To: design group
Subject: thermal manikin for spacesuit tests

A suit laboratory needs a dry thermal manikin on a wheeled stand. It takes the wearer's place in a cooling garment and suit, and its heating power shows how much heat escapes. We build to order, two a year, and each customer repairs his own.

Needs:
- Body of a man 1.69 m tall, without hands or feet: 1,620 mm from crown to leg end, within 10 mm.
- 896 W of heat at 48 V, measured separately for at least eight regions.
- Skin held between 32 and 37 °C, read in steps of 0.1 K or finer, and within 3 K of its region's mean at full power. A failed controller must not take it past 70 °C.
- Posed by hand: head 40° each way, arms 180° forward and 90° back, one thigh at a time raised 75° from upright, knees bent 80° under an upright thigh. A pose holds with 20 N on the end of any limb.
- Dressing loads the trunk with 300 N. Trousers go on while it is on the stand, so the legs end at least 150 mm above the floor.
- Hands need something other than the skin to steer it by. That must come off for a helmet.
- Manikin up to 40 kg, for two people to lift; 100 kg with the stand.
- Stand within 1.8 m wide, 1.3 m long and 2.3 m high, castors included. Behind the manikin it stays within 600 mm wide, so that dressers can stand on both sides.
- No tipping under a 150 N push from any side, at the point where the stand carries the manikin.
- Room air and vacuum: no sealed hollows.
- Cables leave the suit only at the wrists. The customer's cabinet supplies 48 V at 20 A through a contactor with a pilot loop, 12 V at 0.5 A, and RS-485.

We have the usual machine shop, sheet-metal, welding and assembly benches, and outside suppliers for castings, mouldings, plastics, printing, electronics, springs, rubber and coating.

---

**What the loads come to**

The manikin should weigh about 32 kg. With 300 N of dressing load, the stand carries 32 × 9.81 + 300 = 614 N. The limbs set the joint torques. I estimate 2.2 kg for an arm, 3.8 kg for a thigh and 2.2 kg for a shin. The heat is 896 W over about 1.26 m² of skin, or 710 W/m².

**Holding it up without blocking the garment**

A support under the legs stops trousers, and one at the back or shoulders stops a jacket. I hang the figure by its crown, which leaves everything below the head free. The leg ends are then 208 mm above the floor.

The whole body hangs on the neck joint. Its springs press with 1,550 N, against about 585 N of body and dressing load, so the joint stays shut.

A stainless collar sits in a D-shaped bore in the crown. An M12 screw from inside pulls it down with 30 N m / (0.2 × 12 mm) = 12.5 kN. Above it, a bought swivel rated at 200 kg lets the figure turn without twisting the stand. Two bent 10 mm rods form a hoop round the head as the handhold. Each slides out sideways once an M4 set screw is loosened.

**A skin that spreads heat**

Where skin lies 50 mm from the nearest heater, a 5 mm aluminium wall lags by 710 × 0.05² / (2 × 150 × 0.005) = 1.2 K. Glass fibre conducts about 500 times worse, so such a place would simply go cold. An 8 mm wall would add 1.26 m² × 3 mm × 2,680 kg/m³ = 10 kg and take the figure past 40 kg. I choose 5 mm.

At two sets a year, sand casting in A356 suits these double-curved shells. There are 18 castings, with 2° of draft from a parting plane through each link. Joint faces are milled. Screwed covers open the head, chest, arms, thighs and shins for fitting heaters. The pelvis is reached through its open waist.

**Ten zones and what parts them**

Head, chest, back, pelvis, two arms, two thighs and two shins make ten zones. Twenty-two silicone heater sheets, 1.5 mm thick, line the walls. Most are slit so that flat sheet follows the curves. Each zone has three thermistors and a bimetal switch that opens its heaters at 60 °C.

At a joint, only plastic and phenolic touch between the band and the spindle, except where the steel stop pin meets the end of its groove. The waist has a 2 mm phenolic ring cut down to a narrow rim and four eyes. I estimate that it still passes 1 W/K.

**Joints that hold by friction**

Motors would put unmetered heat into the zones, and posing by hand is all that is asked. So all seven joints use one friction cartridge. A 25 mm hollow stainless spindle turns in a plastic bush inside a 6061 band. Two disc springs squeeze phenolic washers with 1,550 N. The spring nut tightens against the spindle's end, which fixes the spring height.

- **Shoulders and knees:** with friction at 0.25, the mean radii of 31.5 and 18.9 mm give 0.25 × 1,550 × 0.050 = 19 N m. The worst case is a level arm: 4.3 N m of its own weight, 8.6 from 20 N at the wrist and about 3.4 from the hanging cable, 16.3 in all.
- **Hips:** the joint face slopes 48° down to the crotch and leans 20° forward. That fits a 184 mm face within the body's outline. Leg and 20 N load together ask for about 20 N m about this axis, so the small washer would slip. A washer of 156 mm mean diameter gives 0.25 × 1,550 × (0.078 + 0.019), or just over 37 N m.
- **Neck:** it has no weight to hold, so PTFE washers let it turn at about 6 N m.

An 8 mm hardened pin in an arc groove ends each range. A hand pushing 200 N at a leg's end loads the hip's pin with (200 × 0.600 − 37) / 0.022 = 3.8 kN, or 75 MPa in shear.

The sloping hip has a price. A rising leg swings inward, so the legs go up one after the other. The knee of a raised leg bends inward more than down, so the figure cannot sit. A level hip axis would allow sitting, but would need an upright joint face between pelvis and thigh.

**A stand that is narrow behind and still steady**

The rear bar is 460 mm long. Its castors sweep 510 mm, which leaves room for the dressers, so the front bar has to provide the steadiness. In 80 × 30 × 4 tube, even at the longest that the floor limit allows, the stand would tip at about 120 N. A solid 80 × 30 bar, 1,500 long, weighs 28 kg and brings the whole to 82 kg. With the castors trailing inward, the nearest tipping line is 403 mm from the centre of mass: 82 × 9.81 × 403 / 1,962 = 165 N.

The post stands 420 mm behind the figure and takes 614 × 0.42 = 258 N m. That gives about 53 MPa at the bolt hole of the 50 × 50 × 2 post, 34 in the 45 × 45 × 4 stub inside it and 55 in the 50 × 30 × 4 spine. All are S235, sawn and drilled. Base and gallows are two weldments joined by one M10 bolt, so the stand comes apart for transport.

**Leads through turning joints**

Power enters at the left wrist and signals at the right. Leads pass through 16 mm lined bores in the spindles, and clips, or the glands at the wrists, grip them on both sides of each joint. The arms' leads cross the chest in a loop, which spreads the shoulder's twist over a long length. Live halves of the couplings have sockets. The pilot pins are the shortest and part first, so the contactor drops before the power pins open. The earth pin parts last.

Two like boards in the chest serve five zones each. The largest zone draws 158 / 48 = 3.3 A.

**Bought parts**

Bushes, disc springs, stop pins, swivel, castors, glands, connectors, heaters and sensors are catalogue types or cut to order, so that the customer can replace them.

**Building and opening it**

1. Bond heaters and sensors into the castings, wire and test each zone.
2. Join shins to thighs, load the knee springs and close the covers.
3. Build each hip on its leg. The pelvis has no cover, so the leg plugs onto four studs, which set screws wedge from outside.
4. Mount head, arms and boards in the chest, then join it to the waist on four more studs.
5. Close the back and its port, then hang the figure.

A leg comes off again from outside. Its leads have 130 mm of slack to reach their connector.

**Check against the brief**

- Length, crown to leg end: met, 1,616 mm.
- Heat and regions: ten zones, met. The heaters give 896 W with 48 V across them, but the leads take part of the cabinet's 48 V. That drop is to be worked out, and the heaters wound for what is left, within 20 A.
- Skin held between 32 and 37 °C: to be tested, with the customer's cabinet.
- Temperature steps: met, 0.03 K.
- Evenness within 3 K: to be tested. I expect the worst place, the tip of the thigh's knee lug, to lie 2.7 K low.
- 70 °C limit: switches open at 60 °C; overshoot to be tested.
- Ranges: met. Neck 45° each way, arms 200° and 100°, knees 90°. The hip's 120° turn raises the thigh about 85°.
- Holding 20 N: to be tested. The sums hold at a friction of 0.25, but a shoulder slips below about 0.21 and would then need stronger disc springs.
- 300 N on the trunk: met. The tubes reach 55 MPa against a yield of 235, and the 10 mm hanger pin 614 × 51 / (4 × 98) = 80 MPa against at least 190.
- Leg clearance: met, 208 mm.
- Handhold: met, and both halves slide off for a helmet. The collar comes off too, once the skull cap is removed, but then something other than this stand must carry the figure, and that is still open.
- Mass: met by estimate, 32 and 82 kg; to be weighed.
- Stand size: met, 1,550 × 1,140 × 2,003 mm with castors swung out, and 510 mm wide behind.
- Tipping: 165 N at the worst side with the manikin hung and a rigid frame; the spine's twist lowers that and is to be worked out. Missed with the stand empty: 50 × 9.81 × 354 / 1,962 = 89 N toward the front, and 111 N toward the sides. It needs a longer front bar, set further forward, and ballast on the rear bar.
- Vacuum: shells breathe through spindles and cover seams, and the spine has a vent. To be tested.
- Cables and cabinet: met, with leads at the wrists only and 18.7 of 20 A before the leads' drop is allowed for. At 12 V the boards' 2 × 2.5 W leave 1 W of the 6 for converter losses.

I accept these weak spots: no sitting, no bent knee on a raised leg, rigid elbows, and a hanging body that tilts a few degrees when a leg is raised. Not settled are the heat that crosses the waist, and the boards' own heat, which counts to the chest: both must be measured and allowed for in the zones' readings. The stand is not meant to carry a pressure suit, so the customer must be asked what will hold suit and figure.

design.py (build123d, millimetres) builds the pieces and their assembly, and ends with product, the parts list, where each made piece names the folder of its shop programs. Its other words: bodies: what moves as one, the first standing still; joins: how the copies of a body hold; joints: a tree, each at 0 in the pose drawn; stops: copies that meet at the end of a range; cables: drawn only; order: each copy with the way it comes from, and how far; show: about six seconds of the product at work; carries: the load of its use; yearly: how many are made in a year; spec: the ratings, loads, sizes and flows of such a product. Part 1 of 3:

FILE: design.py
"""Thermal manikin for spacesuit tests: a heated aluminium figure with seven friction joints, hung on a wheeled gallows."""

import math
from bisect import bisect
from functools import cache
from itertools import accumulate

from build123d import *


# ---------------------------------------------------------------- skeleton
BAND = 24  # width of every bright band: the step from one link's face to the next
WAIST_Z = 1186  # underside of the chest
NECK_RISE = 386  # chest's underside to its neck face
CROWN = 228  # the head's neck face to its top
SHOULDER_X, SHOULDER_RISE = 158, 324  # the chest's shoulder face and its centre
HIP = Vector(94, -16, 988)  # centre of the left thigh's face
HIP_SLOPE, HIP_LEAN = 48, 20  # the hip band falls toward the crotch, and leans forward; a rising leg swings inward, so the legs are raised one after the other
KNEE_IN, KNEE_DROP = 12, 343  # the thigh's knee face, from the hip
NECK_D, SHOULDER_D, HIP_D, KNEE_D, WRIST_D = 104, 96, 184, 80, 56
WRIST = Vector(116, 0, -408)  # from the arm's shoulder face
RANGES = {"neck": (-45, 45), "shoulder": (-200, 100), "hip": (-120, 20), "knee": (0, 90)}

X, Y, Z = Vector(1, 0, 0), Vector(0, 1, 0), Vector(0, 0, 1)
HIP_AXIS = Z.rotate(Axis.X, 180 - HIP_LEAN).rotate(Axis.Y, -HIP_SLOPE)
HIP_UP = X.rotate(Axis.Y, -HIP_SLOPE)
KNEE = Vector(-KNEE_IN, 0, -KNEE_DROP)
ORIGIN = {  # of each link; limbs are the left ones
    "chest": Z * WAIST_Z,
    "head": Z * (WAIST_Z + NECK_RISE + BAND),
    "pelvis": Z * (WAIST_Z - BAND),
    "arm": Vector(SHOULDER_X + BAND, 0, WAIST_Z + SHOULDER_RISE),
    "thigh": HIP,
    "shin": HIP + KNEE + X * BAND,
}

# ---------------------------------------------------------------- skin
WALL = 5
DRAFT = 2  # degrees, from the parting at y = 0 of each link


def level(z, x0, x1, front, back, full):
    """A level section from x0 to x1, reaching front and back from the parting. full: 2 an ellipse, 3 squarer."""
    return (x0, z, x1, z, front, back, full, 0)


def centred(z, half, front, back, full):
    return level(z, -half, half, front, back, full)


# A section: its two ends on the parting (x, z, x, z), depth to front and back, fullness
HEAD_ROWS = [centred(*row) for row in (
    (0, 51, 51, 51, 2), (6, 51, 54, 52, 2), (10, 51, 67, 53, 1.85), (16, 52, 78, 54, 1.8), (28, 54, 83, 56, 1.85), (52, 61, 85, 63, 2.1),
    (76, 66, 85, 74, 2.3), (105, 69, 86, 87, 2.4), (135, 70, 88, 94, 2.4), (165, 69, 85, 93, 2.3), (182, 66, 79, 86, 2.2), (195, 60, 71, 77, 2.1),
    (213, 44, 52, 56, 2), (224, 26, 30, 32, 2), (CROWN, 13, 14, 14, 2))]
FACE = {  # x, z, half width, half height, rise; those off the middle stand on both sides
    "nose bridge": (0, 114, 7, 18, 6), "nose ridge": (0, 95, 8, 14, 12), "nose tip": (0, 81, 9, 8, 14), "nostril wing": (13, 77, 7, 6, 8),
    "eye socket": (26, 121, 16, 10, -10), "eyelid": (30, 118, 11, 5, 7), "brow": (26, 135, 22, 6, 3), "cheekbone": (41, 96, 16, 14, 4),
    "muzzle": (0, 55, 22, 16, 4), "upper lip": (0, 53, 15, 4, 4), "mouth": (0, 48, 18, 3, -4), "lower lip": (0, 43, 13, 4, 5),
    "chin fold": (0, 34, 15, 4, -2), "chin": (0, 22, 16, 9, 4)}
FACE_HOLLOWS = [FACE[name] for name in ("eye socket", "cheekbone", "muzzle", "chin")]  # what the wall's inside follows
SKULL_ROWS = [HEAD_ROWS[0], centred(9, 51, 58, 53, 1.9), centred(18, 52, 74, 54, 1.85), *HEAD_ROWS[4:]]  # the wall is thicker under the chin
EAR_ROWS = [(72, 58, 4, 4), (80, 61, 9, 8), (91, 63, 11, 11), (103, 65, 13, 14), (114, 66, 14, 14), (122, 66, 12, 11), (127, 65, 8, 6)]  # z, x, half width, half depth
CHEST_ROWS = [centred(*row) for row in (
    (0, 141, 104, 100, 2.5), (64, 145, 107, 100, 2.5), (134, 149, 112, 104, 2.5), (204, 153, 116, 108, 2.6), (254, 156, 113, 108, 2.6),
    (276, 159, 109, 106, 2.6), (295, 165, 103, 103, 2.6), (324, 172, 91, 96, 2.6), (349, 171, 76, 84, 2.6), (364, 165, 65, 73, 2.6),
    (372, 157, 60, 66, 2.5), (378, 133, 57, 61, 2.3), (383, 95, 55, 57, 2.1), (NECK_RISE, 55, 53, 53, 2))]
PELVIS_ROWS = [centred(*row) for row in (
    (-234, 34, 5, 30, 2.4), (-229, 56, 16, 48, 2.4), (-222, 78, 29, 66, 2.4), (-212, 100, 46, 81, 2.4), (-197, 122, 65, 95, 2.4), (-177, 138, 82, 105, 2.4),
    (-152, 147, 95, 111, 2.4), (-127, 148, 99, 114, 2.4), (-107, 147, 98, 114, 2.4), (-88, 145, 98, 112, 2.4), (-40, 143, 102, 105, 2.45), (0, 141, 104, 100, 2.5))]
ARM_ROWS = [
    (0, -48, 0, 48, 48, 48, 2, 0), (4, -54, 19, 45, 47, 47, 2, 0), (9, -61, 43, 23, 45, 45, 2, 0), (16, -72, 66, -8, 43, 43, 2, 0), (27, -92, 86, -48, 42, 42, 2, 0),
    (44, -128, 108, -98, 40, 40, 2, 0), (61, -168, 127, -145, 38, 38, 2, 0), (75, -200, 143, -185, 36, 36, 2, 0), (82, -220, 149, -214, 35, 35, 2, 0),
    level(-248, 84, 151, 35, 35, 2), level(-298, 84, 151, 35, 35, 2), level(-350, 85, 149, 32, 32, 2), level(WRIST.Z, 88, 144, 28, 28, 2)]
HIP_END = HIP_UP * (HIP_D / 2)
LUG_R = KNEE_D / 2


def lug_rows(z, way, x0, x1, narrowing):
    """Sections that close a knee lug as a barrel about the knee's axis at z; x0 and x1 draw in by narrowing."""
    turns = [math.radians(a) for a in (20, 40, 55, 70, 82)]
    return [level(z + way * LUG_R * math.sin(t), x0 + narrowing[0] * (1 - math.cos(t)), x1 - narrowing[1] * (1 - math.cos(t)), *[LUG_R * math.cos(t) + 1] * 2, 3.2) for t in turns]


THIGH_ROWS = [
    (-HIP_END.X, -HIP_END.Z, HIP_END.X, HIP_END.Z, HIP_D / 2, HIP_D / 2, 2, HIP_LEAN), (-57, -74, 74, 55, 90, 90, 2, 17), (-54, -82, 81, 28, 87, 87, 2, 11),
    (-52, -94, 83, -15, 84, 83, 2.05, 5), (-50, -115, 83, -68, 80, 78, 2.1, 1), (-47, -150, 80, -132, 74, 72, 2.1, 0), level(-200, -43, 75, 66, 63, 2.2),
    level(-250, -40, 71, 57, 52, 2.4), level(-295, -37, 68, 47, 42, 2.8), level(-KNEE_DROP, -35, 64, 42, 41, 3.2), *lug_rows(-KNEE_DROP, -1, -35, 64, (10, 10))]
SHIN_ROWS = [level(*row) for row in (
    (-437, -28, 27, 30, 31, 2.2), (-434, -36, 35, 39, 40, 2.2), (-427, -39, 39, 42, 44, 2.2), (-410, -38, 38, 41, 43, 2.2), (-385, -36, 35, 37, 39, 2.1), (-355, -34, 33, 35, 36, 2),
    (-300, -36, 40, 38, 41, 2), (-240, -38, 49, 42, 50, 2.1), (-180, -39, 55, 45, 58, 2.2), (-125, -41, 57, 46, 58, 2.3), (-80, -41, 56, 45, 49, 2.5),
    (-42, -42, 56, 43, 40, 2.9), (0, -42, 56, 41, 41, 3.2))] + lug_rows(0, 1, -42, 56, (5, 5))


def evened(rows, step):
    """Sections at even steps, on curves that pass through the given ones and never overshoot them."""
    gaps = [max(math.dist(a[:2], b[:2]), math.dist(a[2:4], b[2:4]), math.hypot(a[1] - b[1], a[4] - b[4]), math.hypot(a[1] - b[1], a[5] - b[5])) for a, b in zip(rows, rows[1:])]
    rates = [[(v - u) / h for u, v in zip(a, b)] for a, b, h in zip(rows, rows[1:], gaps)]
    slopes = [rates[0], *([2 * p * q / (p + q) if p * q > 0 else 0 for p, q in zip(a, b)] for a, b in zip(rates, rates[1:])), rates[-1]]
    run, count, out = [0, *accumulate(gaps)], round(sum(gaps) / step), []
    for s in (run[-1] * i / count for i in range(count + 1)):
        k = min(bisect(run, s), len(gaps)) - 1
        t, h = (s - run[k]) / gaps[k], gaps[k]
        out.append([(1 + 2 * t) * (1 - t) ** 2 * a + t * (1 - t) ** 2 * h * p + t * t * (3 - 2 * t) * b + t * t * (t - 1) * h * q for a, b, p, q in zip(rows[k], rows[k + 1], slopes[k], slopes[k + 1])])
    return out


def half_section(row, side, count):
    """Points at even steps round the front (side -1) or the back (1) of a section; the flanks lean in by the draft."""
    x0, z0, x1, z1, front, back, full, lean = row
    middle, across = Vector(x0 + x1, 0, z0 + z1) / 2, Vector(x1 - x0, 0, z1 - z0) / 2
    depth = front if side < 0 else back
    deep = (Y * math.cos(math.radians(lean)) + across.normalized().cross(-Y) * math.sin(math.radians(lean))) * side
    half, fine = across.length, []
    for t in (math.pi * (1 - math.cos(k * math.pi / 160)) / 2 for k in range(161)):
        rise = depth * max(math.sin(t) - 1e-12, 0) ** (2 / full)
        fine.append((-(half - rise * math.tan(math.radians(DRAFT))) * math.copysign(abs(math.cos(t)) ** (2 / full), math.cos(t)), rise))
    run, points = [0, *accumulate(math.dist(a, b) for a, b in zip(fine, fine[1:]))], []
    for s in (run[-1] * k / count for k in range(count + 1)):
        i = min(bisect(run, s), 160) - 1
        u, v = (a + (b - a) * (s - run[i]) / (run[i + 1] - run[i]) for a, b in zip(fine[i], fine[i + 1]))
        points.append(middle + across * (u / half) + deep * v)
    ways = [(across.normalized() * math.tan(math.radians(DRAFT)) + deep * way) * (run[-1] / count) for way in (1, -1)]
    return points, ways


def lofted(fronts, backs):
    halves = [[Edge.make_spline(points, ways, parameters=list(range(len(points))), scale=False) for points, ways in pair] for pair in zip(fronts, backs)]
    return Solid.make_loft([Wire(pair) for pair in halves])


def inset(rows, wall):
    """The same sections, one wall further in."""
    out = []
    for before, row, after in zip(rows[:1] + rows, rows, rows[1:] + rows[-1:]):
        ends = [Vector(r[k], 0, r[k + 1]) for r in (before, row, after) for k in (0, 2)]
        across = (ends[3] - ends[2]).normalized()
        along = across.cross(Y)
        runs = [ends[4] - ends[0], ends[5] - ends[1]]
        advance = (runs[0] + runs[1]).dot(along) / 2
        moves = [Y.cross(run).normalized() * (wall * way * math.copysign(1, advance)) for run, way in zip(runs, (1, -1))]
        a, b, shift = ends[2] + moves[0], ends[3] + moves[1], (moves[0] + moves[1]).dot(along) / 2
        slopes = [(after[k] - before[k]) / advance for k in (4, 5)]
        out.append((a.X, a.Z, b.X, b.Z, *(max(row[k] - wall * math.hypot(1, s) + s * shift, 3) for k, s in zip((4, 5), slopes)), *row[6:]))
    return out


def relief(point, features):
    """How far the face stands out from the bare skull."""
    return sum(rise * math.exp(-((point.X - at) / wide) ** 2 - ((point.Z - z) / high) ** 2) for x, z, wide, high, rise in features for at in {x, -x}) * min(abs(point.Y) / 30, 1)


def surface(rows, features=(), count=14):
    fronts = [([p - Y * relief(p, features) for p in points], ways) for points, ways in (half_section(row, -1, count) for row in rows)]
    return lofted(fronts, [half_section(row, 1, 14) for row in rows])


ROWS = {"head": (HEAD_ROWS, 3), "chest": (CHEST_ROWS, 10), "pelvis": (PELVIS_ROWS, 10), "arm": (ARM_ROWS, 10), "thigh": (THIGH_ROWS, 10), "shin": (SHIN_ROWS, 7)}


@cache
def skin(link):
    """The link's outside, solid."""
    if link != "head":
        return surface(evened(*ROWS[link]))
    turns = [2 * math.pi * k / 12 for k in range(12)]
    ear = Solid.make_loft([Wire([Edge.make_spline([Vector(x - wide * math.cos(t), deep * math.sin(t), z) for t in turns], periodic=True, parameters=list(range(13)))]) for z, x, wide, deep in EAR_ROWS])
    return surface(evened(*ROWS[link])[::-1], FACE.values(), 48).fuse(ear, ear.mirror(Plane.YZ))


@cache
def lining_rows(link, wall=WALL):
    return inset(evened(SKULL_ROWS, 7) if link == "head" else evened(*ROWS[link]), wall)


@cache
def lining(link, wall=WALL):
    """The room that a plain wall leaves inside the link."""
    return surface(lining_rows(link, wall), FACE_HOLLOWS, 24) if link == "head" else surface(lining_rows(link, wall))


# ---------------------------------------------------------------- joint seats
EDGE = 0.5  # lead-in chamfers and broken edges
BULKHEAD = 8  # wall behind a joint's face
SPINDLE_PILOT, SPINDLE_PCD = 26, 42  # the moving link's seat: four M4
BAND_PILOT, BAND_PCD = 54, 64  # the fixed link's seat: six M4
HIP_PILOT, HIP_STUD_TURNS = 100, (50, 120)  # the pelvis has no cover, so a whole leg plugs onto four studs
BAND_SCREW_TURNS = (24, 90, 150)  # to each side of the stop groove's middle; uneven, so that a band goes on one way only
BAND_SCREWS = [(BAND_PCD / 2 * math.cos(a), side * BAND_PCD / 2 * math.sin(a)) for side in (1, -1) for a in map(math.radians, BAND_SCREW_TURNS)]
PIN_D, PIN_R, PIN_SLIP, PIN_DEEP = 8, 22, 0.02, 10  # the stop pin's far end clocks the spindle on its link
WRIST_PILOT, WRIST_WALL = 32, 16
M4, M4_CORE, M4_CLEAR, M4_SINK = 4, 3.3, 4.5, 8
BLIND_THREAD, BLIND_DRILL = 10, 13  # depths of a blind M4
KNEE_STEP = LUG_R + 3  # knee axis to the other link's shoulder, which clears the as-cast lug by 2
KNEE_WAY, KNEE_POCKET = 11, 15  # cored wire way in the thigh's lug, and the depth of its seat
CROWN_RECESS, CROWN_FOOT, CROWN_BOSS, CROWN_BOSS_D = 30.5, 4, 20, 38  # the collar's foot lies flush in the crown; the boss ends so far below that
CROWN_BORE, CROWN_FLAT, CROWN_CORNER = 22, 9, 4.5  # a D: its flat lies so far to the left of the axis, and lines the collar up with the hoop's seats
HOOP_ROD, HOOP_HOLE, HOOP_SEAT, HOOP_LOW = 10, 10.2, 38, 30  # the hoop's rod; its seats in the neck begin at this x, at this z
WAIST_FLANGE = 32  # width of the waist's flanges and band
WAIST_SCREWS = [(x, y) for x in (-123, 123) for y in (-24, 24)] + [(0, -87), (0, 83)]
M8, STUD_HOLE, STUD_IN = 8, 12.2, 14.5  # a stud's root, its hole in a band, and how far that lies inside the band's rim
WAIST_LOCK_TURN = 50
WAIST_STUDS = [(s * x, y, 90 - s * (90 - way * WAIST_LOCK_TURN)) for s in (-1, 1) for x, y, way in ((99, -65, -1), (98, 63, 1))]  # x, y, and the way to the rim
HIP_STUDS = [(*tuple((X * (HIP_D / 2 - STUD_IN)).rotate(Axis.Z, s * turn))[:2], s * turn) for s in (-1, 1) for turn in HIP_STUD_TURNS]
KNEE_CLOCK = 60  # keeps the spindle's screws 3 clear of the wire way

BAND_PLANE = {  # the face that carries each band, in its link; z points at the link that carries the spindle
    "neck": ("chest", Plane(Z * NECK_RISE, X, Z)),
    "shoulder": ("chest", Plane((SHOULDER_X, 0, SHOULDER_RISE), Z, X)),
    "hip": ("pelvis", Plane(HIP - HIP_AXIS * BAND - ORIGIN["pelvis"], HIP_UP, HIP_AXIS)),
    "knee": ("shin", Plane((0, 0, 0), Z, -X).rotated((KNEE_CLOCK, 0, 0))),
}
SPINDLE_LINK = {"neck": "head", "shoulder": "arm", "hip": "thigh", "knee": "thigh"}
WRIST_PLANE = Plane(WRIST, X, -Z)


def mirrored(plane):
    flip = lambda v: Vector(-v.X, v.Y, v.Z)
    return Plane(flip(plane.origin), flip(plane.x_dir), flip(plane.z_dir))


def spindle_plane(joint):
    """The face that carries the joint's spindle, in its link; z points out of the link and x at the stop pin."""
    link, band = BAND_PLANE[joint]
    pin = band.x_dir.rotate(Axis((0, 0, 0), band.z_dir), -sum(RANGES[joint]) / 2)
    return Plane(ORIGIN[link] + band.origin + band.z_dir * BAND - ORIGIN[SPINDLE_LINK[joint]], pin, -band.z_dir)


def seats(link):
    """The link's round seats: face, pilot, its depth, places of the screws, and whether these are blind."""
    out = [(spindle_plane(j), SPINDLE_PILOT, KNEE_POCKET if j == "knee" else BULKHEAD + 1, screw_circle(SPINDLE_PCD, 4), j == "knee") for j, owner in SPINDLE_LINK.items() if owner == link]
    for joint, (owner, plane) in BAND_PLANE.items():
        pilot, places = (HIP_PILOT, []) if joint == "hip" else (BAND_PILOT, BAND_SCREWS)
        out += [(p, pilot, BULKHEAD + 1, places, False) for p in ([plane, mirrored(plane)] if joint in ("shoulder", "hip") else [plane]) if owner == link]
    return out + [(WRIST_PLANE, WRIST_PILOT, WRIST_WALL + 1, screw_circle(SPINDLE_PCD, 4), True)] * (link == "arm")


def screw_circle(diameter, count):
    """Places of screws, evenly about the x axis."""
    return [(diameter / 2 * math.cos(a), diameter / 2 * math.sin(a)) for a in (2 * math.pi * (k + 0.5) / count for k in range(count))]


def stud_places(studs):
    return [(x, y) for x, y, _ in studs]


# ---------------------------------------------------------------- covers and what they hide
SEAM = 0.4
COVER_CORNER = 12
COVER_SEAT = {"head": 45, "chest": 55, "arm": 10, "thigh": 20, "shin": 10}  # y of the face on which each cover lies
COVER_OUTLINE = {  # x, z
    "head": [(-110, 72), (110, 72), (110, 260), (-110, 260)],
    "chest": [(-200, 30), (200, 30), (200, 420), (-200, 420)],
    "arm": [(-10, -76), (110, -14), (190, -180), (190, -382), (50, -382)],
    "thigh": [(-80, -160), (120, 10), (120, -286), (-80, -286)],
    "shin": [(-80, -52), (11, -52), (11, 80), (100, 80), (100, -345), (-80, -345)],
}
COVER_SCREWS = {
    "head": [(s * x, z) for s in (-1, 1) for x, z in ((46, 100), (44, 174))],
    "chest": [(s * x, z) for s in (-1, 1) for x, z in ((116, 52), (124, 165), (134, 280), (66, 362))],
    "arm": [(55, -66), (114, -210), (117, -314)],
    "thigh": [(-31, -150), (67, -70), (-24, -268), (55, -268)],
    "shin": [(14, -74), (0, -326)],
}
COLUMNS = ("arm", "shin")  # their covers are screwed to columns on the front wall, the others to bosses on the rim
BOSS_D, RIM_BOSS_LONG = 13, 17
COVER_GRIP = 8  # under a cover screw's head
BACK_SPACER = 2
PORT_D, PORT_OPEN, PORT_PCD, PORT_Z, PORT_SEAT, PORT_GRIP = 150, 122, 136, 180, 90, 4
BOARD_SIZE, BOARD_HOLES = (150, 84, 1.6), (140, 74)
BOARD_Z, BOARD_Y = (112, 222), -76
BOARD_SCREWS = [(x * BOARD_HOLES[0] / 2, z + y * BOARD_HOLES[1] / 2) for z in BOARD_Z for x in (-1, 1) for y in (-1, 1)]
EARTH = (36, 58)  # x, z of the earth screw's boss
CHEST_BOSSES = [*BOARD_SCREWS, EARTH]
CABLE_CLIP, LEG_CLIP, LEAD_CLIP = "Cable clip", "Leg clip", "Lead clip"  # for a wrist's cores or ten leads, for four leads, for two
CLIP_BORE, CLIP_BAND, CLIP_NECK = {CABLE_CLIP: 10, LEG_CLIP: 6, LEAD_CLIP: 5}, 1.2, 8  # the screw stands one neck beyond the bore
CLIPS = {  # a P-clip grips the leads on each side of each joint: link, clip, the face of its boss, and the turn of its tab from upright
    "left arm": ("chest", CABLE_CLIP, Vector(-36, BOARD_Y, 282), 180), "right arm": ("chest", CABLE_CLIP, Vector(36, BOARD_Y, 282), 180),
    "neck": ("chest", LEAD_CLIP, Vector(10, -70, 322), 90), "waist": ("chest", CABLE_CLIP, Vector(-13, -62, 58), -90),
    "head": ("head", LEAD_CLIP, Vector(10, -68, 134), 90), "arm": ("arm", LEAD_CLIP, Vector(74, -22, -108), 66),
    "thigh": ("thigh", LEG_CLIP, Vector(26, -58, -112), 90), "knee": ("thigh", LEAD_CLIP, Vector(16, -40, -232), 90), "shin": ("shin", LEAD_CLIP, Vector(10, -27, -116), -90)}

HEATER = "Heater"  # resistance wire in a silicone sheet, cut to shape and bonded over the whole inside of a casting
THERMISTOR, SWITCH = "Thermistor", "Bimetal switch"  # bedded on their as-cast pads in heat-conducting silicone
JOINER = "Harness connector"  # parts the leads at the waist, a knee or a cover; only its fixed half is bonded
KIT = {HEATER: (12, 6, 1.5), THERMISTOR: (12, 6, 3), SWITCH: (20, 8, 4), JOINER: (26, 10, 9)}  # of a heater, the patch where its leads enter
VOLTS = 48
FRONT, BACK = -1, 1
# A zone is one casting with its cover, and only plastic and phenolic part it from the next; its three thermistors lie where the skin is near its mean temperature.
ZONES = {  # link; then each part in the order of wiring: what it is, its wall, x, z, turn from upright
    "head": ("head", [(SWITCH, FRONT, 0, 174, 90), (HEATER, FRONT, 34, 174, 90), (THERMISTOR, FRONT, -40, 142, 0), (THERMISTOR, FRONT, 40, 142, 0), (JOINER, FRONT, 36, 90, 0),
                      (HEATER, BACK, 0, 150, 90), (THERMISTOR, BACK, 0, 200, 90)]),
    "chest": ("chest", [(SWITCH, FRONT, 108, 268, 0), (HEATER, FRONT, 108, 310, 0), (HEATER, FRONT, 76, 346, 90),
                        (THERMISTOR, FRONT, -112, 200, 0), (THERMISTOR, FRONT, 0, 264, 90), (THERMISTOR, FRONT, 112, 200, 0)]),
    "back": ("chest", [(SWITCH, BACK, 0, 318, 90), (HEATER, BACK, 30, 296, 90), (JOINER, BACK, 0, 276, 90), (HEATER, BACK, 0, PORT_Z, 90),
                       (THERMISTOR, BACK, 96, 238, 90), (THERMISTOR, BACK, 0, 66, 90), (THERMISTOR, BACK, -96, 238, 90)]),
    "pelvis": ("pelvis", [(JOINER, FRONT, -46, -42, 90), (SWITCH, FRONT, 0, -42, 0), (HEATER, FRONT, 40, -30, 90), (HEATER, BACK, 60, -30, 90),
                          (THERMISTOR, FRONT, 0, -74, 90), (THERMISTOR, BACK, 0, -196, 90), (THERMISTOR, FRONT, 86, -42, 0)]),
    "arm": ("arm", [(SWITCH, FRONT, 94, -156, 23), (HEATER, FRONT, 104, -182, 23), (THERMISTOR, FRONT, 117, -292, 0), (JOINER, FRONT, 117, -246, 0),
                    (HEATER, BACK, 117, -263, 0), (THERMISTOR, BACK, 96, -164, 23), (THERMISTOR, BACK, 117, -336, 0)]),
    "thigh": ("thigh", [(SWITCH, FRONT, 44, -156, 0), (HEATER, FRONT, 42, -262, 0), (HEATER, FRONT, 40, -190, 0), (THERMISTOR, FRONT, -20, -176, 0), (THERMISTOR, FRONT, 60, -190, 0),
                        (JOINER, FRONT, 14, -190, 0), (HEATER, BACK, 16, -222, 0), (THERMISTOR, BACK, -12, -178, 0)]),
    "shin": ("shin", [(JOINER, FRONT, 8, -156, 0), (SWITCH, FRONT, 7, -194, 0), (HEATER, FRONT, 22, -216, 0), (THERMISTOR, FRONT, 6, -226, 0), (THERMISTOR, FRONT, 1, -298, 0),
                      (JOINER, FRONT, 3, -264, 0), (HEATER, BACK, 3, -270, 0), (THERMISTOR, BACK, 7, -200, 0)]),
}
HEATER_GAP, SLIT = 2, 2  # from a heater's edge to seams, pads and bosses, and the width of its slits
SPINE = 0.4  # the share of a link's width that the slits leave whole
SLITS = {  # heights at which a heater is slit from both sides, so that the flat sheet follows the wall's double curve
    "head": (44, 66, 114, 160, 188), "chest": (298, 356), "pelvis": (-62, -110, -150, -182),
    "arm": (-40, -90, -136, -196, -228, -276), "thigh": (-90, -140, -210), "shin": (-92, -134, -176, -242, -312, -366, -400)}
PAD_MARGIN, PAD_RISE = 2, 1
TAPER = math.tan(math.radians(DRAFT))


def row_through(link, point):
    """The lining's section that passes through a point of the parting."""
    rows = lining_rows(link)
    past = [((r[2] - r[0]) * (point.Z - r[1]) - (r[3] - r[1]) * (point.X - r[0])) / math.dist(r[:2], r[2:4]) for r in rows]
    k = next(k for k in range(len(rows) - 1) if past[k] * past[k + 1] <= 0)
    return [a + (b - a) * past[k] / (past[k] - past[k + 1]) for a, b in zip(rows[k], rows[k + 1])]


def on_wall(link, side, near):
    """The point of a wall's inside that lies straight outward from near."""
    foot, rise = Vector(near.X, 0, near.Z), 0
    for _ in range(8):
        x0, z0, x1, z1, front, back, full, lean = row_through(link, foot)
        across, lean = Vector(x1 - x0, 0, z1 - z0) / 2, math.radians(lean)
        rise = (front if side == FRONT else back) * (1 - ((foot - Vector(x0, 0, z0) - across).length / (across.length - rise * TAPER)) ** full) ** (1 / full)
        foot = Vector(near.X, 0, near.Z) + across.normalized().cross(Y) * (side * rise * math.sin(lean))
    point = Vector(near.X, side * rise * math.cos(lean), near.Z)
    return point - Y * relief(point, FACE_HOLLOWS if (link, side) == ("head", FRONT) else ())


@cache
def pad_plane(link, pad):
    """The flat top of a pad: parallel to the wall, and just clear of it. A heater lies on the wall itself."""
    kind, side, x, z, turn = pad
    long, wide = (size / 2 + PAD_MARGIN for size in KIT[kind][:2])
    out, middle = Y * side, Vector(x, 0, z)
    along = Z.rotate(Axis.Y, -turn)
    wall = lambda p: on_wall(link, side, p)
    ways = [wall(middle + way) - wall(middle - way) for way in (along * long * 0.7, along.cross(out) * wide * 0.7)]
    normal = ways[0].cross(ways[1]).normalized()
    plane = Plane(wall(middle), ways[0], normal * -math.copysign(1, normal.dot(out)))
    rim = [wall(plane.from_local_coords((a * long, b * wide, 0))) for a in (-1, -0.5, 0, 0.5, 1) for b in (-1, 0, 1)]
    return plane if kind == HEATER else plane.offset(max((p - plane.origin).dot(plane.z_dir) for p in rim) + PAD_RISE)


def pads(link):
    return [pad for owner, listed in ZONES.values() if owner == link for pad in listed if pad[0] != HEATER]


def clip_bosses(link):
    return [face for owner, _, face, _ in CLIPS.values() if owner == link]


def pad_block(link, pad, grow=0):
    plane, (long, wide, _) = pad_plane(link, pad), KIT[pad[0]]
    with BuildPart() as block:
        for at, margin in ((plane.offset(grow), PAD_MARGIN + grow), (Plane(plane.origin + Y * pad[1] * 22, plane.x_dir, plane.z_dir), PAD_MARGIN + grow + 3)):
            with BuildSketch(at):
                RectangleRounded(long + 2 * margin, wide + 2 * margin, margin + 1)
        loft(ruled=True)
    return block.part


def across_y(y):
    """The plane at y whose x and y are the link's x and z; its normal points to the front."""
    return Plane.XZ.offset(-y)


def boss(x, z, diameter, y, ahead, behind):
    """A drafted boss along y that is narrowest at y."""
    r, land = diameter / 2, 2.5
    profile = [(0, -ahead), (r + TAPER * max(ahead - land, 0), -ahead), *([(r, -land)] if ahead > land else []), *([(r, land)] if behind > land else []), (r + TAPER * max(behind - land, 0), behind), (0, behind)]
    return Solid.revolve(Face(Wire.make_polygon([(x + u, y + v, z) for u, v in profile])), 360, Axis((x, y, z), Y))


def rim_boss(link, x, z, grow=0):
    """A drafted rib from a cover screw out to the nearest wall."""
    seat, turn = COVER_SEAT[link], 90 if link == "chest" and z > SHOULDER_RISE else 180 * (x < 0)
    with BuildPart() as rib:
        for y, run in ((-RIM_BOSS_LONG - grow, RIM_BOSS_LONG), (-2.5, 0), (BACK_SPACER + 2.5, 0), (60, 60)):
            with BuildSketch(across_y(seat + y)), Locations(Pos(x, z) * Rot(Z=turn) * Pos(15, 0)):
                SlotCenterToCenter(30, BOSS_D + 2 * (grow + TAPER * run))
        loft(ruled=True)
    return rib.part


def beyond(plane, size=500):
    """All that lies outside a face."""
    return Solid.make_box(size, size, size / 2, Plane(plane.from_local_coords((-size / 2, -size / 2, 0)), plane.x_dir, plane.z_dir))


def knee_notch(link, grow_x=0, grow_z=0):
    """The half that a knee lug leaves to the other link."""
    corner = (KNEE.X - grow_x, -100, KNEE.Z + KNEE_STEP + grow_z - 200) if link == "thigh" else (grow_x - 200, -100, -KNEE_STEP - grow_z)
    return Solid.make_box(200, 200, 200, Plane(corner))


def end_outline(row, less):
    """A link's end section, laid level about the origin and drawn in by less."""
    x0, z0, x1, z1, front, back, full, _ = row
    row = centred(0, math.dist((x0, z0), (x1, z1)) / 2 - less, front - less, back - less, full)
    return Face(Wire([Edge.make_spline(points, ways, parameters=list(range(15)), scale=False) for points, ways in (half_section(row, side, 14) for side in (-1, 1))]))


def waist_outline(less=0):
    return end_outline(CHEST_ROWS[0], less)


def hip_outline(less=0):
    return end_outline(THIGH_ROWS[0], less)


HIP_FACE = Plane((0, 0, 0), HIP_UP, -HIP_AXIS)  # of the thigh; z points out of it
END_FACES = {"chest": (waist_outline, Plane.XY, -1), "pelvis": (waist_outline, Plane.XY, 1), "thigh": (hip_outline, HIP_FACE, 1)}  # outline, its plane, and the way out along z


def rim_break(link):
    """The wedge that comes off the rim of a link's waist or hip face."""
    outline, plane, out = END_FACES[link]
    with BuildPart() as wedge:
        extrude(plane.offset(out) * outline(-3), 3, dir=plane.z_dir * -out)
        loft([plane.offset(out * z) * outline(EDGE + z) for z in (2, -3)], ruled=True, mode=Mode.SUBTRACT)
    return wedge.part


def lap_faces(part, link):
    """The face of a knee's half lap, and its shoulder."""
    corner = KNEE + Z * KNEE_STEP if link == "thigh" else Z * -KNEE_STEP
    return [part.faces().filter_by(way).sort_by_distance(corner)[0] for way in (Axis.X, Axis.Z)]


def curved_rim(face):
    return face.outer_wire().edges().filter_by(GeomType.LINE, reverse=True)


def faces_cut(link):
    """What the joints' flat faces take off the skin."""
    if link in ("chest", "pelvis"):
        return [beyond(plane) for plane, *_ in seats(link) if abs(plane.z_dir.X) > 0.1]
    return [knee_notch(link)] if link in ("thigh", "shin") else []


def bulkheads(link, grow=0):
    """What stands across the hollow behind the joints' faces."""
    walls = [beyond(plane.offset(1 - depth - grow)) for plane, _, depth, *_ in seats(link) if link != "shin" and depth != KNEE_POCKET]
    crown, hoop = CROWN_BOSS_D / 2 + grow, [Plane((s * (HOOP_SEAT - 5), 0, HOOP_LOW), Y, X * s) for s in (1, -1)]
    return walls + {
        "head": [Pos(0, 0, CROWN - CROWN_BOSS - grow) * Solid.make_cone(crown, crown + 3, 30), *(Solid.make_cone(9 + grow, 12 + grow, 30, plane) for plane in hoop)],
        "chest": [beyond(Plane(Z * (BULKHEAD + grow), X, -Z))], "pelvis": [beyond(Plane.XY.offset(-BULKHEAD - grow))], "thigh": [knee_notch(link, 100, WALL + grow)],
        "shin": [knee_notch(link, BULKHEAD + grow, WALL + 1 + grow), beyond(Plane.XY.offset(LUG_R - WALL - 1 - grow))]}.get(link, [])


def bosses(link, grow=0):
    """The pads and bosses that stand on the wall's inside."""
    blocks, across = [pad_block(link, pad, grow) for pad in pads(link)], BOSS_D + 2 * grow
    blocks += [boss(x, z, across, COVER_SEAT[link], 70, 70) if link in COLUMNS else rim_boss(link, x, z, grow) for x, z in COVER_SCREWS.get(link, [])]
    blocks += [boss(face.X, face.Z, across, face.Y, 45, 0) for face in clip_bosses(link)]
    if link == "chest":
        blocks += [boss(x, z, across, BOARD_Y, 45, 0) for x, z in CHEST_BOSSES]
        blocks.append(boss(0, PORT_Z, PORT_D + 2 * (WALL + grow), PORT_SEAT - BULKHEAD, 0, 40))
    return blocks


@cache
def room(link, wall=WALL):
    """The link's hollow: the lining less bulkheads, bosses and pads."""
    with BuildPart() as hollow:
        add(lining(link, wall))
        for bulkhead in bulkheads(link):
            add(bulkhead, mode=Mode.SUBTRACT)
        add(bosses(link), mode=Mode.SUBTRACT)
        if link == "thigh":
            add(Solid.make_cylinder(KNEE_WAY / 2, KNEE_STEP + 2 * WALL, Plane(KNEE + Vector(-KNEE_WAY, 0, 4))))
    return hollow.part


def cover_outline(link, grow=0):
    """The cover's edge seen from the front, in x and z."""
    with BuildSketch() as outline:
        Polygon(*COVER_OUTLINE[link], align=None)
        fillet(vertices(), COVER_CORNER)
        if grow:
            offset(amount=grow)
    return outline.face()


def on_cover(link, pad):
    return pad[1] == BACK and link in COVER_SEAT and cover_outline(link).is_inside(pad[2:4])


def cover_zone(link, grow=0, lift=0):
    return Solid.extrude(across_y(COVER_SEAT[link] + lift) * cover_outline(link, grow), Y * 100)


@cache
def shell(link):
    """The whole hollow link, before its cover is parted from it."""
    with BuildPart() as whole:
        add(skin(link))
        for cut in faces_cut(link):
            add(cut, mode=Mode.SUBTRACT)
        add(room(link), mode=Mode.SUBTRACT)
    return whole.part


def bores(plane, places, diameter, depth):
    """Round holes from a face inward."""
    return [Solid.make_cylinder(diameter / 2, depth, Plane(plane.from_local_coords((*place, 0)), plane.x_dir, -plane.z_dir)) for place in places]


def seat_bore(plane, diameter, depth):
    """A pilot's bore with its lead-in."""
    profile = [(0, 0), (diameter / 2 + EDGE, 0), (diameter / 2, -EDGE), (diameter / 2, -depth), (0, -depth)]
    return plane * Solid.revolve(Face(Wire.make_polygon([(r, 0, z) for r, z in profile])), 360, Axis.Z)


def tapped(plane, places, blind):
    if not blind:
        return bores(plane, places, M4, BULKHEAD + 1)
    return [thread.fuse(core) for thread, core in zip(bores(plane, places, M4, BLIND_THREAD), bores(plane, places, M4_CORE, BLIND_DRILL))]


def from_back(y):
    """The plane at y whose normal points to the back; a place on it is (-x, z)."""
    return Plane((0, y, 0), -X, Y)


def flipped(places):
    return [(-x, z) for x, z in places]


def link_casting(link):
    """The load-bearing casting of a link, with its cover's seat and its joints' seats."""
    with BuildPart() as casting:
        add(shell(link))
        holes = []
        if link in COVER_SEAT:
            add(cover_zone(link), mode=Mode.SUBTRACT)
            holes += tapped(from_back(COVER_SEAT[link]), flipped(COVER_SCREWS[link]), True)
        for face in clip_bosses(link):
            holes += tapped(from_back(face.Y), [(-face.X, face.Z)], True)
        for plane, pilot, depth, places, blind in seats(link):
            holes += [seat_bore(plane, pilot, depth), *tapped(plane, places, blind)]
            if pilot == SPINDLE_PILOT:
                holes += bores(plane, [(PIN_R, 0)], PIN_D + PIN_SLIP, PIN_DEEP)
        add(holes, mode=Mode.SUBTRACT)
        if link in END_FACES:
            add(rim_break(link), mode=Mode.SUBTRACT)
        if link in ("thigh", "shin"):
            chamfer([edge for face in lap_faces(casting.part, link) for edge in curved_rim(face)], EDGE)
    return casting.part


def cover_casting(link, lift=0):
    """A link's cover, with counterbored screw holes."""
    with BuildPart() as cover:
        add(shell(link))
        add(cover_zone(link, -SEAM, lift), mode=Mode.INTERSECT)
        seat = across_y(COVER_SEAT[link])
        add(bores(seat, COVER_SCREWS[link], M4_CLEAR, COVER_GRIP), mode=Mode.SUBTRACT)
        add(bores(seat.offset(-COVER_GRIP), COVER_SCREWS[link], M4_SINK, 70), mode=Mode.SUBTRACT)
    return cover.part


def other_hand(left):
    with BuildPart() as right:
        add(mirror(left, Plane.YZ, mode=Mode.PRIVATE))
    return right.part


def crown_key(less=0):
    """The D of the crown's bore, or of what goes into it."""
    with BuildSketch() as key:
        Circle(CROWN_BORE / 2 - less)
        split(bisect_by=Plane.YZ.offset(CROWN_FLAT - less), keep=Keep.BOTTOM)
        fillet(key.vertices().group_by(Axis.X)[-1], CROWN_CORNER - less)
    return key.face()


def make_head():
    crown = Plane.XY.offset(CROWN)
    with BuildPart() as head:
        add(link_casting("head"))
        add(bores(crown.offset(1), [(0, 0)], CROWN_RECESS, CROWN_FOOT + 1), mode=Mode.SUBTRACT)
        extrude(crown * crown_key(), CROWN_BOSS + 1, dir=-Z, mode=Mode.SUBTRACT)
        chamfer(head.faces().filter_by(Axis.Z).sort_by(Axis.Z)[-1].inner_wires()[0].edges(), EDGE)
        for side in (1, -1):
            add(bores(Plane((side * (HOOP_SEAT + 30), 0, HOOP_LOW), Y, X * side), [(0, 0)], HOOP_HOLE, 30), mode=Mode.SUBTRACT)
    return head.part


def make_skull_cap():
    return cover_casting("head")


def make_chest():
    with BuildPart() as chest:
        add(link_casting("chest"))
        extrude(waist_outline(WAIST_FLANGE), BULKHEAD + 1, dir=Z, mode=Mode.SUBTRACT)
        add(bores(Plane.XY.offset(BULKHEAD), stud_places(WAIST_STUDS), M8, BULKHEAD), mode=Mode.SUBTRACT)
        add(tapped(from_back(BOARD_Y), flipped(CHEST_BOSSES), True), mode=Mode.SUBTRACT)
    return chest.part


@cache
def make_back_shell():
    port = from_back(PORT_SEAT).shift_origin((0, PORT_SEAT, PORT_Z))
    with BuildPart() as back:
        add(cover_casting("chest", BACK_SPACER))
        add(bores(port.offset(40), [(0, 0)], PORT_D + 2 * SEAM, 40), mode=Mode.SUBTRACT)
        add(bores(port, [(0, 0)], PORT_OPEN, BULKHEAD + 1) + tapped(port, screw_circle(PORT_PCD, 8), False), mode=Mode.SUBTRACT)
    return back.part


PORT_PLANE = Plane((0, PORT_SEAT, PORT_Z), X, -Y)


@cache
def port_hollow():
    return lining("chest") & boss(0, PORT_Z, PORT_OPEN, PORT_SEAT + 30, 40, 0)


def make_port_cover():
    with BuildPart() as cover:
        add(bores(PORT_PLANE, [(0, 0)], PORT_D, 40))
        add(skin("chest"), mode=Mode.INTERSECT)
        chamfer(cover.faces().sort_by(Axis.Y)[-1].edges(), EDGE)
        add(port_hollow(), mode=Mode.SUBTRACT)
        add(bores(PORT_PLANE, screw_circle(PORT_PCD, 8), M4_CLEAR, PORT_GRIP), mode=Mode.SUBTRACT)
        add(bores(PORT_PLANE.offset(-PORT_GRIP), screw_circle(PORT_PCD, 8), M4_SINK, 30), mode=Mode.SUBTRACT)
    return cover.part


def make_pelvis():
    with BuildPart() as pelvis:
        add(link_casting("pelvis"))
        extrude(waist_outline(WAIST_FLANGE), BULKHEAD + 1, dir=-Z, mode=Mode.SUBTRACT)
        add(tapped(Plane.XY, WAIST_SCREWS, False), mode=Mode.SUBTRACT)
        for plane, *_ in seats("pelvis"):
            add(bores(plane, stud_places(HIP_STUDS), M8, BULKHEAD + 1), mode=Mode.SUBTRACT)
    return pelvis.part


@cache
def make_left_arm():
    return link_casting("arm")


@cache
def make_left_arm_cover():
    return cover_casting("arm")


@cache
def make_left_thigh():
    return link_casting("thigh")


@cache
def make_left_thigh_cover():
    return cover_casting("thigh")


@cache
def make_left_shin():
    return link_casting("shin")


@cache
def make_left_shin_cover():
    return cover_casting("shin")


def make_right_arm():
    return other_hand(make_left_arm())


def make_right_arm_cover():
    return other_hand(make_left_arm_cover())


def make_right_thigh():
    return other_hand(make_left_thigh())


def make_right_thigh_cover():
    return other_hand(make_left_thigh_cover())


def make_right_shin():
    return other_hand(make_left_shin())


def make_right_shin_cover():
    return other_hand(make_left_shin_cover())


# ---------------------------------------------------------------- heaters
WATTS = {  # of each zone's heaters, by the skin that each warms: 710 W a square metre
    "head": {"Head": 63, "Skull cap": 15}, "chest": {"Chest": 128, "Yoke": 30}, "back": {"Back shell": 51, "Port cover": 10}, "pelvis": {"Pelvis": 29, "Buttock": 54},
    "arm": {"arm": 45, "arm cover": 26}, "thigh": {"thigh": 60, "knee": 15, "thigh cover": 22}, "shin": {"shin": 65, "shin cover": 25}}
END_BAND = {"chest": Plane.XY.offset(335), "thigh": Plane(Z * -250, X, -Z)}  # beyond it a heater of its own, wound closer, also warms the neck's bulkhead or the knee's lug
FLOOR = {"pelvis": -214, "shin": -428}  # a heater ends above the crotch and the sole


@cache
def wall_sheet(link):
    """A heater's thickness on all of the link's wall that is free."""
    with BuildPart() as sheet:
        add(lining(link))
        for wall in bulkheads(link, HEATER_GAP) + ([beyond(Plane(Z * FLOOR[link], X, -Z))] if link in FLOOR else []):
            add(wall, mode=Mode.SUBTRACT)
        add(lining(link, WALL + KIT[HEATER][2]), mode=Mode.SUBTRACT)
        add(bosses(link, HEATER_GAP), mode=Mode.SUBTRACT)
    return sheet.part


def slits(link, wall):
    """Level cuts that leave a spine down one wall."""
    cuts = []
    for z in SLITS[link]:
        x0, _, x1, *_ = min(lining_rows(link), key=lambda row: abs(row[1] + row[3] - 2 * z))
        with BuildPart() as cut, Locations(((x0 + x1) / 2, 0, z)):
            Box(400, 300, SLIT)
            Box(SPINE * (x1 - x0), 150, SLIT, align=(Align.CENTER, Align.MIN if wall == BACK else Align.MAX, Align.CENTER), mode=Mode.SUBTRACT)
        cuts.append(cut.part)
    return cuts


@cache
def heater(link, wall, end=False):
    """The heater of a link's casting (FRONT), its end band or its cover (BACK); the pelvis has one on each wall. Offcuts behind the bosses are left out."""
    def back(grow):
        return cover_zone(link, grow, BACK_SPACER * (link == "chest" and grow < 0) - grow) if link in COVER_SEAT else beyond(from_back(-grow), 600)

    with BuildPart() as sheet:
        add(wall_sheet(link))
        add(back(-HEATER_GAP * wall), mode=Mode.INTERSECT if wall == BACK else Mode.SUBTRACT)
        add(slits(link, wall), mode=Mode.SUBTRACT)
        if wall == FRONT and link in END_BAND:
            add(beyond(END_BAND[link].offset(SLIT * (end - 0.5))), mode=Mode.INTERSECT if end else Mode.SUBTRACT)
        if wall == FRONT:  # a seam opens it where the casting is a closed tube
            middle = [(-(row[0] + row[2]) / 2, (row[1] + row[3]) / 2) for row in lining_rows(link)[::2]]
            with BuildSketch(from_back(0)):
                Polygon(*((x + side * SLIT / 2, z) for side in (1, -1) for x, z in middle[::side]), align=None)
            extrude(amount=150, dir=Y, mode=Mode.SUBTRACT)
    return sheet.solids().sort_by(SortBy.VOLUME)[-1]


def make_port_cover_heater():
    with BuildPart() as sheet:
        add(bores(PORT_PLANE, [(0, 0)], PORT_OPEN - 2 * HEATER_GAP, 40))
        add(lining("chest"), mode=Mode.INTERSECT)
        add(lining("chest", WALL + KIT[HEATER][2]), mode=Mode.SUBTRACT)
    return sheet.part


def make_head_heater():
    return heater("head", FRONT)


def make_skull_cap_heater():
    return heater("head", BACK)


def make_chest_heater():
    return heater("chest", FRONT)


def make_yoke_heater():
    return heater("chest", FRONT, True)


def make_back_shell_heater():
    return heater("chest", BACK)


def make_pelvis_heater():
    return heater("pelvis", FRONT)


def make_buttock_heater():
    return heater("pelvis", BACK)


def make_left_arm_heater():
    return heater("arm", FRONT)


def make_left_arm_cover_heater():
    return heater("arm", BACK)


def make_left_thigh_heater():
    return heater("thigh", FRONT)


def make_left_knee_heater():
    return heater("thigh", FRONT, True)


def make_left_thigh_cover_heater():
    return heater("thigh", BACK)


def make_left_shin_heater():
    return heater("shin", FRONT)


def make_left_shin_cover_heater():
    return heater("shin", BACK)


def make_right_arm_heater():
    return other_hand(heater("arm", FRONT))


def make_right_arm_cover_heater():
    return other_hand(heater("arm", BACK))


def make_right_thigh_heater():
    return other_hand(heater("thigh", FRONT))


def make_right_knee_heater():
    return other_hand(heater("thigh", FRONT, True))


def make_right_thigh_cover_heater():
    return other_hand(heater("thigh", BACK))


def make_right_shin_heater():
    return other_hand(heater("shin", FRONT))


def make_right_shin_cover_heater():
    return other_hand(heater("shin", BACK))


# ---------------------------------------------------------------- friction joints; z from the band's seat toward the moving link
BAND_D = {"neck": NECK_D, "shoulder": SHOULDER_D, "hip": HIP_D, "knee": KNEE_D}
STANDING = (Align.CENTER, Align.CENTER, Align.MIN)
INSULATOR, RUN_GAP = 1, 0.5  # under a band, and between it and the moving link
PILOT_LONG, PILOT_PLAY = 3, 0.04
RECESS_D, RECESS_FLOOR, BAND_GRIP = 74, 13, 10
HIP_RECESS_D, LINING_D, LINING, WEAR_PLATE = 136, (140, 172), 2, 1.5  # the hip's larger friction face
BUSH_D, BUSH_LONG, BUSH_FLANGE, BUSH_PLAY = 28, 16.5, (35, 1.5), 0.06  # ISO 3547 flanged bush; in an H7 bore it closes to E10
STEM, STEM_END, WIRE_BORE = 25, -20, 18  # h9
STEM_PITCH, THREAD_END, FLATS, FLATS_END = 1.5, -8, 23, -3  # M25 x 1.5
FLANGE_D, FLANGE_GRIP, SPIGOT = 72, 4.5, 4
PIN_LONG, GROOVE_WIDE, GROOVE_DEEP = 24, 9, 6  # the stop takes 3.8 kN when a hand pushes a leg's end with 200 N
DOWEL_PRESS = 0.02  # a hole that grips an m6 dowel is reamed so much under size
FRICTION_D, FRICTION, NOTCH = (53, 73), 2, 7.4
WASHER_D, WASHER_HOLE, THRUST, KEYED = 50, 25.4, 1.5, 3
DISC, DISC_FITTED = 1.25, 1.65  # DIN 2093 C 50, 2.85 high when free; 1,550 N as fitted holds 19 N m, at a hip 37, on the neck's PTFE 6
STACK = [("Thrust washer", THRUST), ("Keyed washer", KEYED), ("Disc spring", DISC_FITTED), ("Disc spring", DISC_FITTED)]
NECK_WASHERS = {"Friction washer": "Neck friction washer", "Thrust washer": "Neck thrust washer"}  # of PTFE, at 1.2 MPa: the upright neck has no weight to hold against
NUT_FACE = -PILOT_LONG - sum(thick for _, thick in STACK)
NUT_AF, NUT_HIGH, NUT_BORE, NUT_RELIEF, NUT_FLOOR = 30, 12, 21, (25.4, 3), NUT_FACE - STEM_END
LINER_END = STEM_END - 4  # the liner goes on through the nut
M6, M6_CORE, LOCK_Z, LOCK_LONG, LOCK_FLAT = 6, 5, 10, 10, 1.5  # the set screw that wedges a stud, and its height over the stud's shoulder
GUARD_LONG, GUARD_PLAY, LINER_BORE = 6, 0.08, 16
HIP_CLIP, HIP_JOINER = (32.5, -40), (37, 40)  # radius and angle of a clip's screw and of the leg's connector, on the back of a hip band
SLEEVE_BORE, SLEEVE_LONG = 8, 18  # one lines each mouth of the knee's wire way
INSULATOR_RIM = 6  # beyond the screw circle
FLANGE_FACE = RECESS_FLOOR + FRICTION
LINING_SEAT = BAND - WEAR_PLATE - LINING


def half_profile(points):
    """The sketch that is revolved about z, from radii and heights."""
    with BuildSketch(Plane.XZ) as profile:
        Polygon(*points, align=None)
    return profile.sketch


def eased(points):
    """A profile whose corners with a third number get that chamfer."""
    out = []
    for before, (r, z, *size), after in zip(points[-1:] + points, points, points[1:] + points[:1]):
        steps = [(Vector(*other[:2]) - Vector(r, z)).normalized() * size[0] for other in (before, after)] if size else [Vector()]
        out += [(r + step.X, z + step.Y) for step in steps]
    return out

def band_profile(joint):
    """The band's outside from the pilot to the rim, and its inside from the rim back."""
    r, pilot, top, bore = BAND_D[joint] / 2, ((HIP_PILOT if joint == "hip" else BAND_PILOT) - PILOT_PLAY) / 2, BAND - RUN_GAP, BUSH_D / 2
    rim = LINING_D[1] / 2 + 1
    recess = [(rim, top, EDGE), (rim, LINING_SEAT), (HIP_RECESS_D / 2, LINING_SEAT, EDGE), (HIP_RECESS_D / 2, RECESS_FLOOR)] if joint == "hip" else [(RECESS_D / 2, top, EDGE), (RECESS_D / 2, RECESS_FLOOR)]
    return eased([(pilot, -PILOT_LONG, EDGE), (pilot, INSULATOR), (r, INSULATOR, EDGE), (r, top, EDGE), *recess, (bore, RECESS_FLOOR, EDGE), (bore, -PILOT_LONG)])


def groove_turn(joint):
    """Half the angle between the centres of the stop groove's ends."""
    low, high = RANGES[joint]
    return (high - low) / 2 - math.degrees((GROOVE_WIDE - PIN_D) / 2 / PIN_R)


def lock_planes(studs, z):
    """At the height z on each stud's axis, with the normal toward the band's rim."""
    return [Plane((x, y, z), Z, X.rotate(Axis.Z, turn)) for x, y, turn in studs]


def stud_sockets(studs, z):
    """A band's holes for its studs, and the tapped holes that meet them from the rim."""
    return [*bores(Plane.XY.offset(BAND), stud_places(studs), STUD_HOLE, BAND), *(Solid.make_cylinder(M6 / 2, STUD_IN + 2, plane) for plane in lock_planes(studs, z))]


def behind_band(radius, turn):
    """A place on the back of a band, with x toward the band's axis."""
    out = X.rotate(Axis.Z, turn)
    return Plane(out * radius - Z * PILOT_LONG, -out, -Z)


def band(joint):
    with BuildPart() as ring:
        revolve(half_profile(band_profile(joint)), Axis.Z)
        if joint == "hip":
            add(stud_sockets(HIP_STUDS, LOCK_Z) + tapped(behind_band(*HIP_CLIP), [(0, 0)], True), mode=Mode.SUBTRACT)
        else:
            with Locations(Plane.XY.offset(RECESS_FLOOR)), Locations(*BAND_SCREWS):
                CounterBoreHole(M4_CLEAR / 2, M4_SINK / 2, RECESS_FLOOR - BAND_GRIP, RECESS_FLOOR)
        with BuildSketch(Plane.XY.offset(RECESS_FLOOR)):
            SlotArc(Edge.make_circle(PIN_R, start_angle=0, end_angle=2 * groove_turn(joint)), GROOVE_WIDE, rotation=-groove_turn(joint))
        extrude(amount=-GROOVE_DEEP, mode=Mode.SUBTRACT)
    return ring.part


def make_neck_band():
    return band("neck")


def make_shoulder_band():
    return band("shoulder")


def make_hip_band():
    return band("hip")


def make_knee_band():
    return band("knee")


SPINDLE_PROFILE = eased([
    (STEM / 2, STEM_END, 1), (STEM / 2, FLANGE_FACE), (FLANGE_D / 2, FLANGE_FACE, EDGE), (FLANGE_D / 2, BAND, EDGE),
    ((SPINDLE_PILOT - PILOT_PLAY) / 2, BAND), ((SPINDLE_PILOT - PILOT_PLAY) / 2, BAND + SPIGOT, EDGE), (WIRE_BORE / 2, BAND + SPIGOT, 1), (WIRE_BORE / 2, STEM_END, 1)])


def make_spindle():
    with BuildPart() as spindle:
        revolve(half_profile(SPINDLE_PROFILE), Axis.Z)
        with Locations(*[(0, side * (FLATS + STEM) / 2, FLATS_END) for side in (1, -1)]):
            Box(STEM, STEM, STEM, align=(Align.CENTER, Align.CENTER, Align.MAX), mode=Mode.SUBTRACT)
        with Locations(Plane((0, 0, FLANGE_FACE), X, -Z)):
            with Locations(*screw_circle(SPINDLE_PCD, 4)):
                CounterBoreHole(M4_CLEAR / 2, M4_SINK / 2, BAND - FLANGE_FACE - FLANGE_GRIP)
            with Locations((PIN_R, 0)):
                Hole((PIN_D - DOWEL_PRESS) / 2)
    return spindle.part


GUARD_PROFILE = eased([((SPINDLE_PILOT - GUARD_PLAY) / 2, GUARD_LONG, EDGE), ((SPINDLE_PILOT - GUARD_PLAY) / 2, 0), (WIRE_BORE / 2, 0), (WIRE_BORE / 2, GUARD_LONG, 2)])


def make_lead_guard():
    """Follows the spindle's pilot in its bore, and keeps the leads off the casting's edge."""
    with BuildPart() as guard:
        revolve(half_profile(GUARD_PROFILE), Axis.Z)
    return guard.part


def washer(outer, inner, thick, holes=(), hole=M4_CLEAR):
    with BuildPart() as ring:
        with BuildSketch():
            Circle(outer / 2)
            Circle(inner / 2, mode=Mode.SUBTRACT)
            if holes:
                with Locations(*holes):
                    Circle(hole / 2, mode=Mode.SUBTRACT)
        extrude(amount=thick)
    return ring.part


def make_spindle_liner():
    return washer(WIRE_BORE, LINER_BORE, BAND + SPIGOT - LINER_END)


def make_wire_sleeve():
    return washer(KNEE_WAY, SLEEVE_BORE, SLEEVE_LONG)


def make_band_insulator():
    return washer(BAND_PCD + 2 * INSULATOR_RIM, BAND_PILOT + 1, INSULATOR, BAND_SCREWS)


def make_hip_insulator():
    return washer(LINING_D[1], HIP_PILOT + 1, INSULATOR, stud_places(HIP_STUDS), STUD_HOLE)


def make_friction_washer():
    """Its notches sit round the heads of the band's screws, which keep it from turning."""
    with BuildPart() as ring:
        with BuildSketch():
            Circle(FRICTION_D[1] / 2)
            Circle(FRICTION_D[0] / 2, mode=Mode.SUBTRACT)
            with Locations(*[Rot(Z=side * turn) * Pos((BAND_PCD + NOTCH) / 2, 0) for side in (1, -1) for turn in BAND_SCREW_TURNS]):
                SlotCenterToCenter(NOTCH, NOTCH, mode=Mode.SUBTRACT)
        extrude(amount=FRICTION)
    return ring.part


def make_neck_friction_washer():
    return make_friction_washer()


def make_hip_friction_washer():
    return washer(*LINING_D[::-1], LINING)


def make_wear_plate():
    return washer(*LINING_D[::-1], WEAR_PLATE)


def make_thrust_washer():
    return washer(WASHER_D, WASHER_HOLE, THRUST)


def make_neck_thrust_washer():
    return make_thrust_washer()


def make_keyed_washer():
    with BuildPart() as ring:
        with BuildSketch():
            Circle(WASHER_D / 2)
            Circle(WASHER_HOLE / 2, mode=Mode.SUBTRACT)
            with GridLocations(0, FLATS + WASHER_HOLE - STEM + KEYED, 1, 2):
                Rectangle(STEM, KEYED)
        extrude(amount=KEYED)
    return ring.part


def make_bush():
    (flange, thick), bore = BUSH_FLANGE, (STEM + BUSH_PLAY) / 2
    with BuildPart() as bush:
        revolve(half_profile(eased([(BUSH_D / 2, thick - BUSH_LONG, 0.7), (BUSH_D / 2, 0), (flange / 2, 0), (flange / 2, thick), (bore, thick, EDGE), (bore, thick - BUSH_LONG)])), Axis.Z)
    return bush.part


def make_disc_spring():
    """Its inner edge is on z = 0."""
    with BuildPart() as spring:
        revolve(half_profile([(WASHER_HOLE / 2, 0), (WASHER_D / 2, DISC_FITTED - DISC), (WASHER_D / 2, DISC_FITTED), (WASHER_HOLE / 2, DISC)]), Axis.Z)
    return spring.part


def hex_nut(across, high, thread):
    with BuildPart() as nut:
        with BuildSketch():
            RegularPolygon(across / 2, 6, major_radius=False)
            Circle(thread / 2, mode=Mode.SUBTRACT)
        extrude(amount=high)
    return nut.part


NUT_PROFILE = [(STEM / 2, 0), (STEM / 2, NUT_FLOOR - NUT_RELIEF[1]), (NUT_RELIEF[0] / 2, NUT_FLOOR - NUT_RELIEF[1]), (NUT_RELIEF[0] / 2, NUT_FLOOR), (NUT_BORE / 2, NUT_FLOOR),
               (NUT_BORE / 2, NUT_HIGH - 1), (NUT_BORE / 2 + 1, NUT_HIGH)]


def make_spring_nut():
    """Its floor is tightened against the stem's end, which locks it and leaves the springs at their fitted height."""
    with BuildPart() as nut:
        add(hex_nut(NUT_AF, NUT_HIGH, NUT_BORE))
        revolve(half_profile([(0, 0), *NUT_PROFILE, (0, NUT_HIGH)]), Axis.Z, mode=Mode.SUBTRACT)
    return nut.part


def dowel(diameter, long):
    with BuildPart() as pin:
        Cylinder(diameter / 2, long, align=STANDING)
        chamfer(pin.edges().filter_by(GeomType.CIRCLE), diameter / 10)
    return pin.part


def make_stop_pin():
    """ISO 8734, with its lead upward."""
    with BuildPart() as pin:
        revolve(half_profile(eased([(0, 0), (PIN_D / 2, 0, EDGE), (PIN_D / 2, PIN_LONG - 1.6), (PIN_D / 2 - 0.43, PIN_LONG), (0, PIN_LONG)])), Axis.Z)
    return pin.part


def cap_screw(long, size=M4):
    """ISO 4762."""
    head, key, tip, edge = {M4: (7, 3, 0.48, 0.3), M12: (18, 10, 0.6, 1.1)}[size]
    with BuildPart() as screw:
        revolve(half_profile(eased([(0, -long), (size / 2, -long, tip), (size / 2, 0), (head / 2, 0), (head / 2, size, edge), (0, size)])), Axis.Z)
        with BuildSketch(Plane.XY.offset(size)):
            RegularPolygon(key / 2, 6, major_radius=False)
        extrude(amount=-size / 2, mode=Mode.SUBTRACT)
    return screw.part


def make_screw_m4x10():
    return cap_screw(10)


def make_screw_m4x12():
    return cap_screw(12)


def make_screw_m4x16():
    return cap_screw(16)


def set_screw(size, long, tip, key):
    """From its top face downward."""
    with BuildPart() as screw:
        revolve(half_profile(eased([(0, -long), (size / 2, -long, (size - tip) / 2), (size / 2, 0), (0, 0)])), Axis.Z)
        with BuildSketch():
            RegularPolygon(key / 2, 6, major_radius=False)
        extrude(amount=-long * 0.39, mode=Mode.SUBTRACT)
    return screw.part


def make_set_screw_m4x4():
    """ISO 4026."""
    return set_screw(M4, HOOP_SCREW, 3.04, 2)


def make_set_screw_m6x10():
    """ISO 4027."""
    return set_screw(M6, LOCK_LONG, LOCK_FLAT, 3)
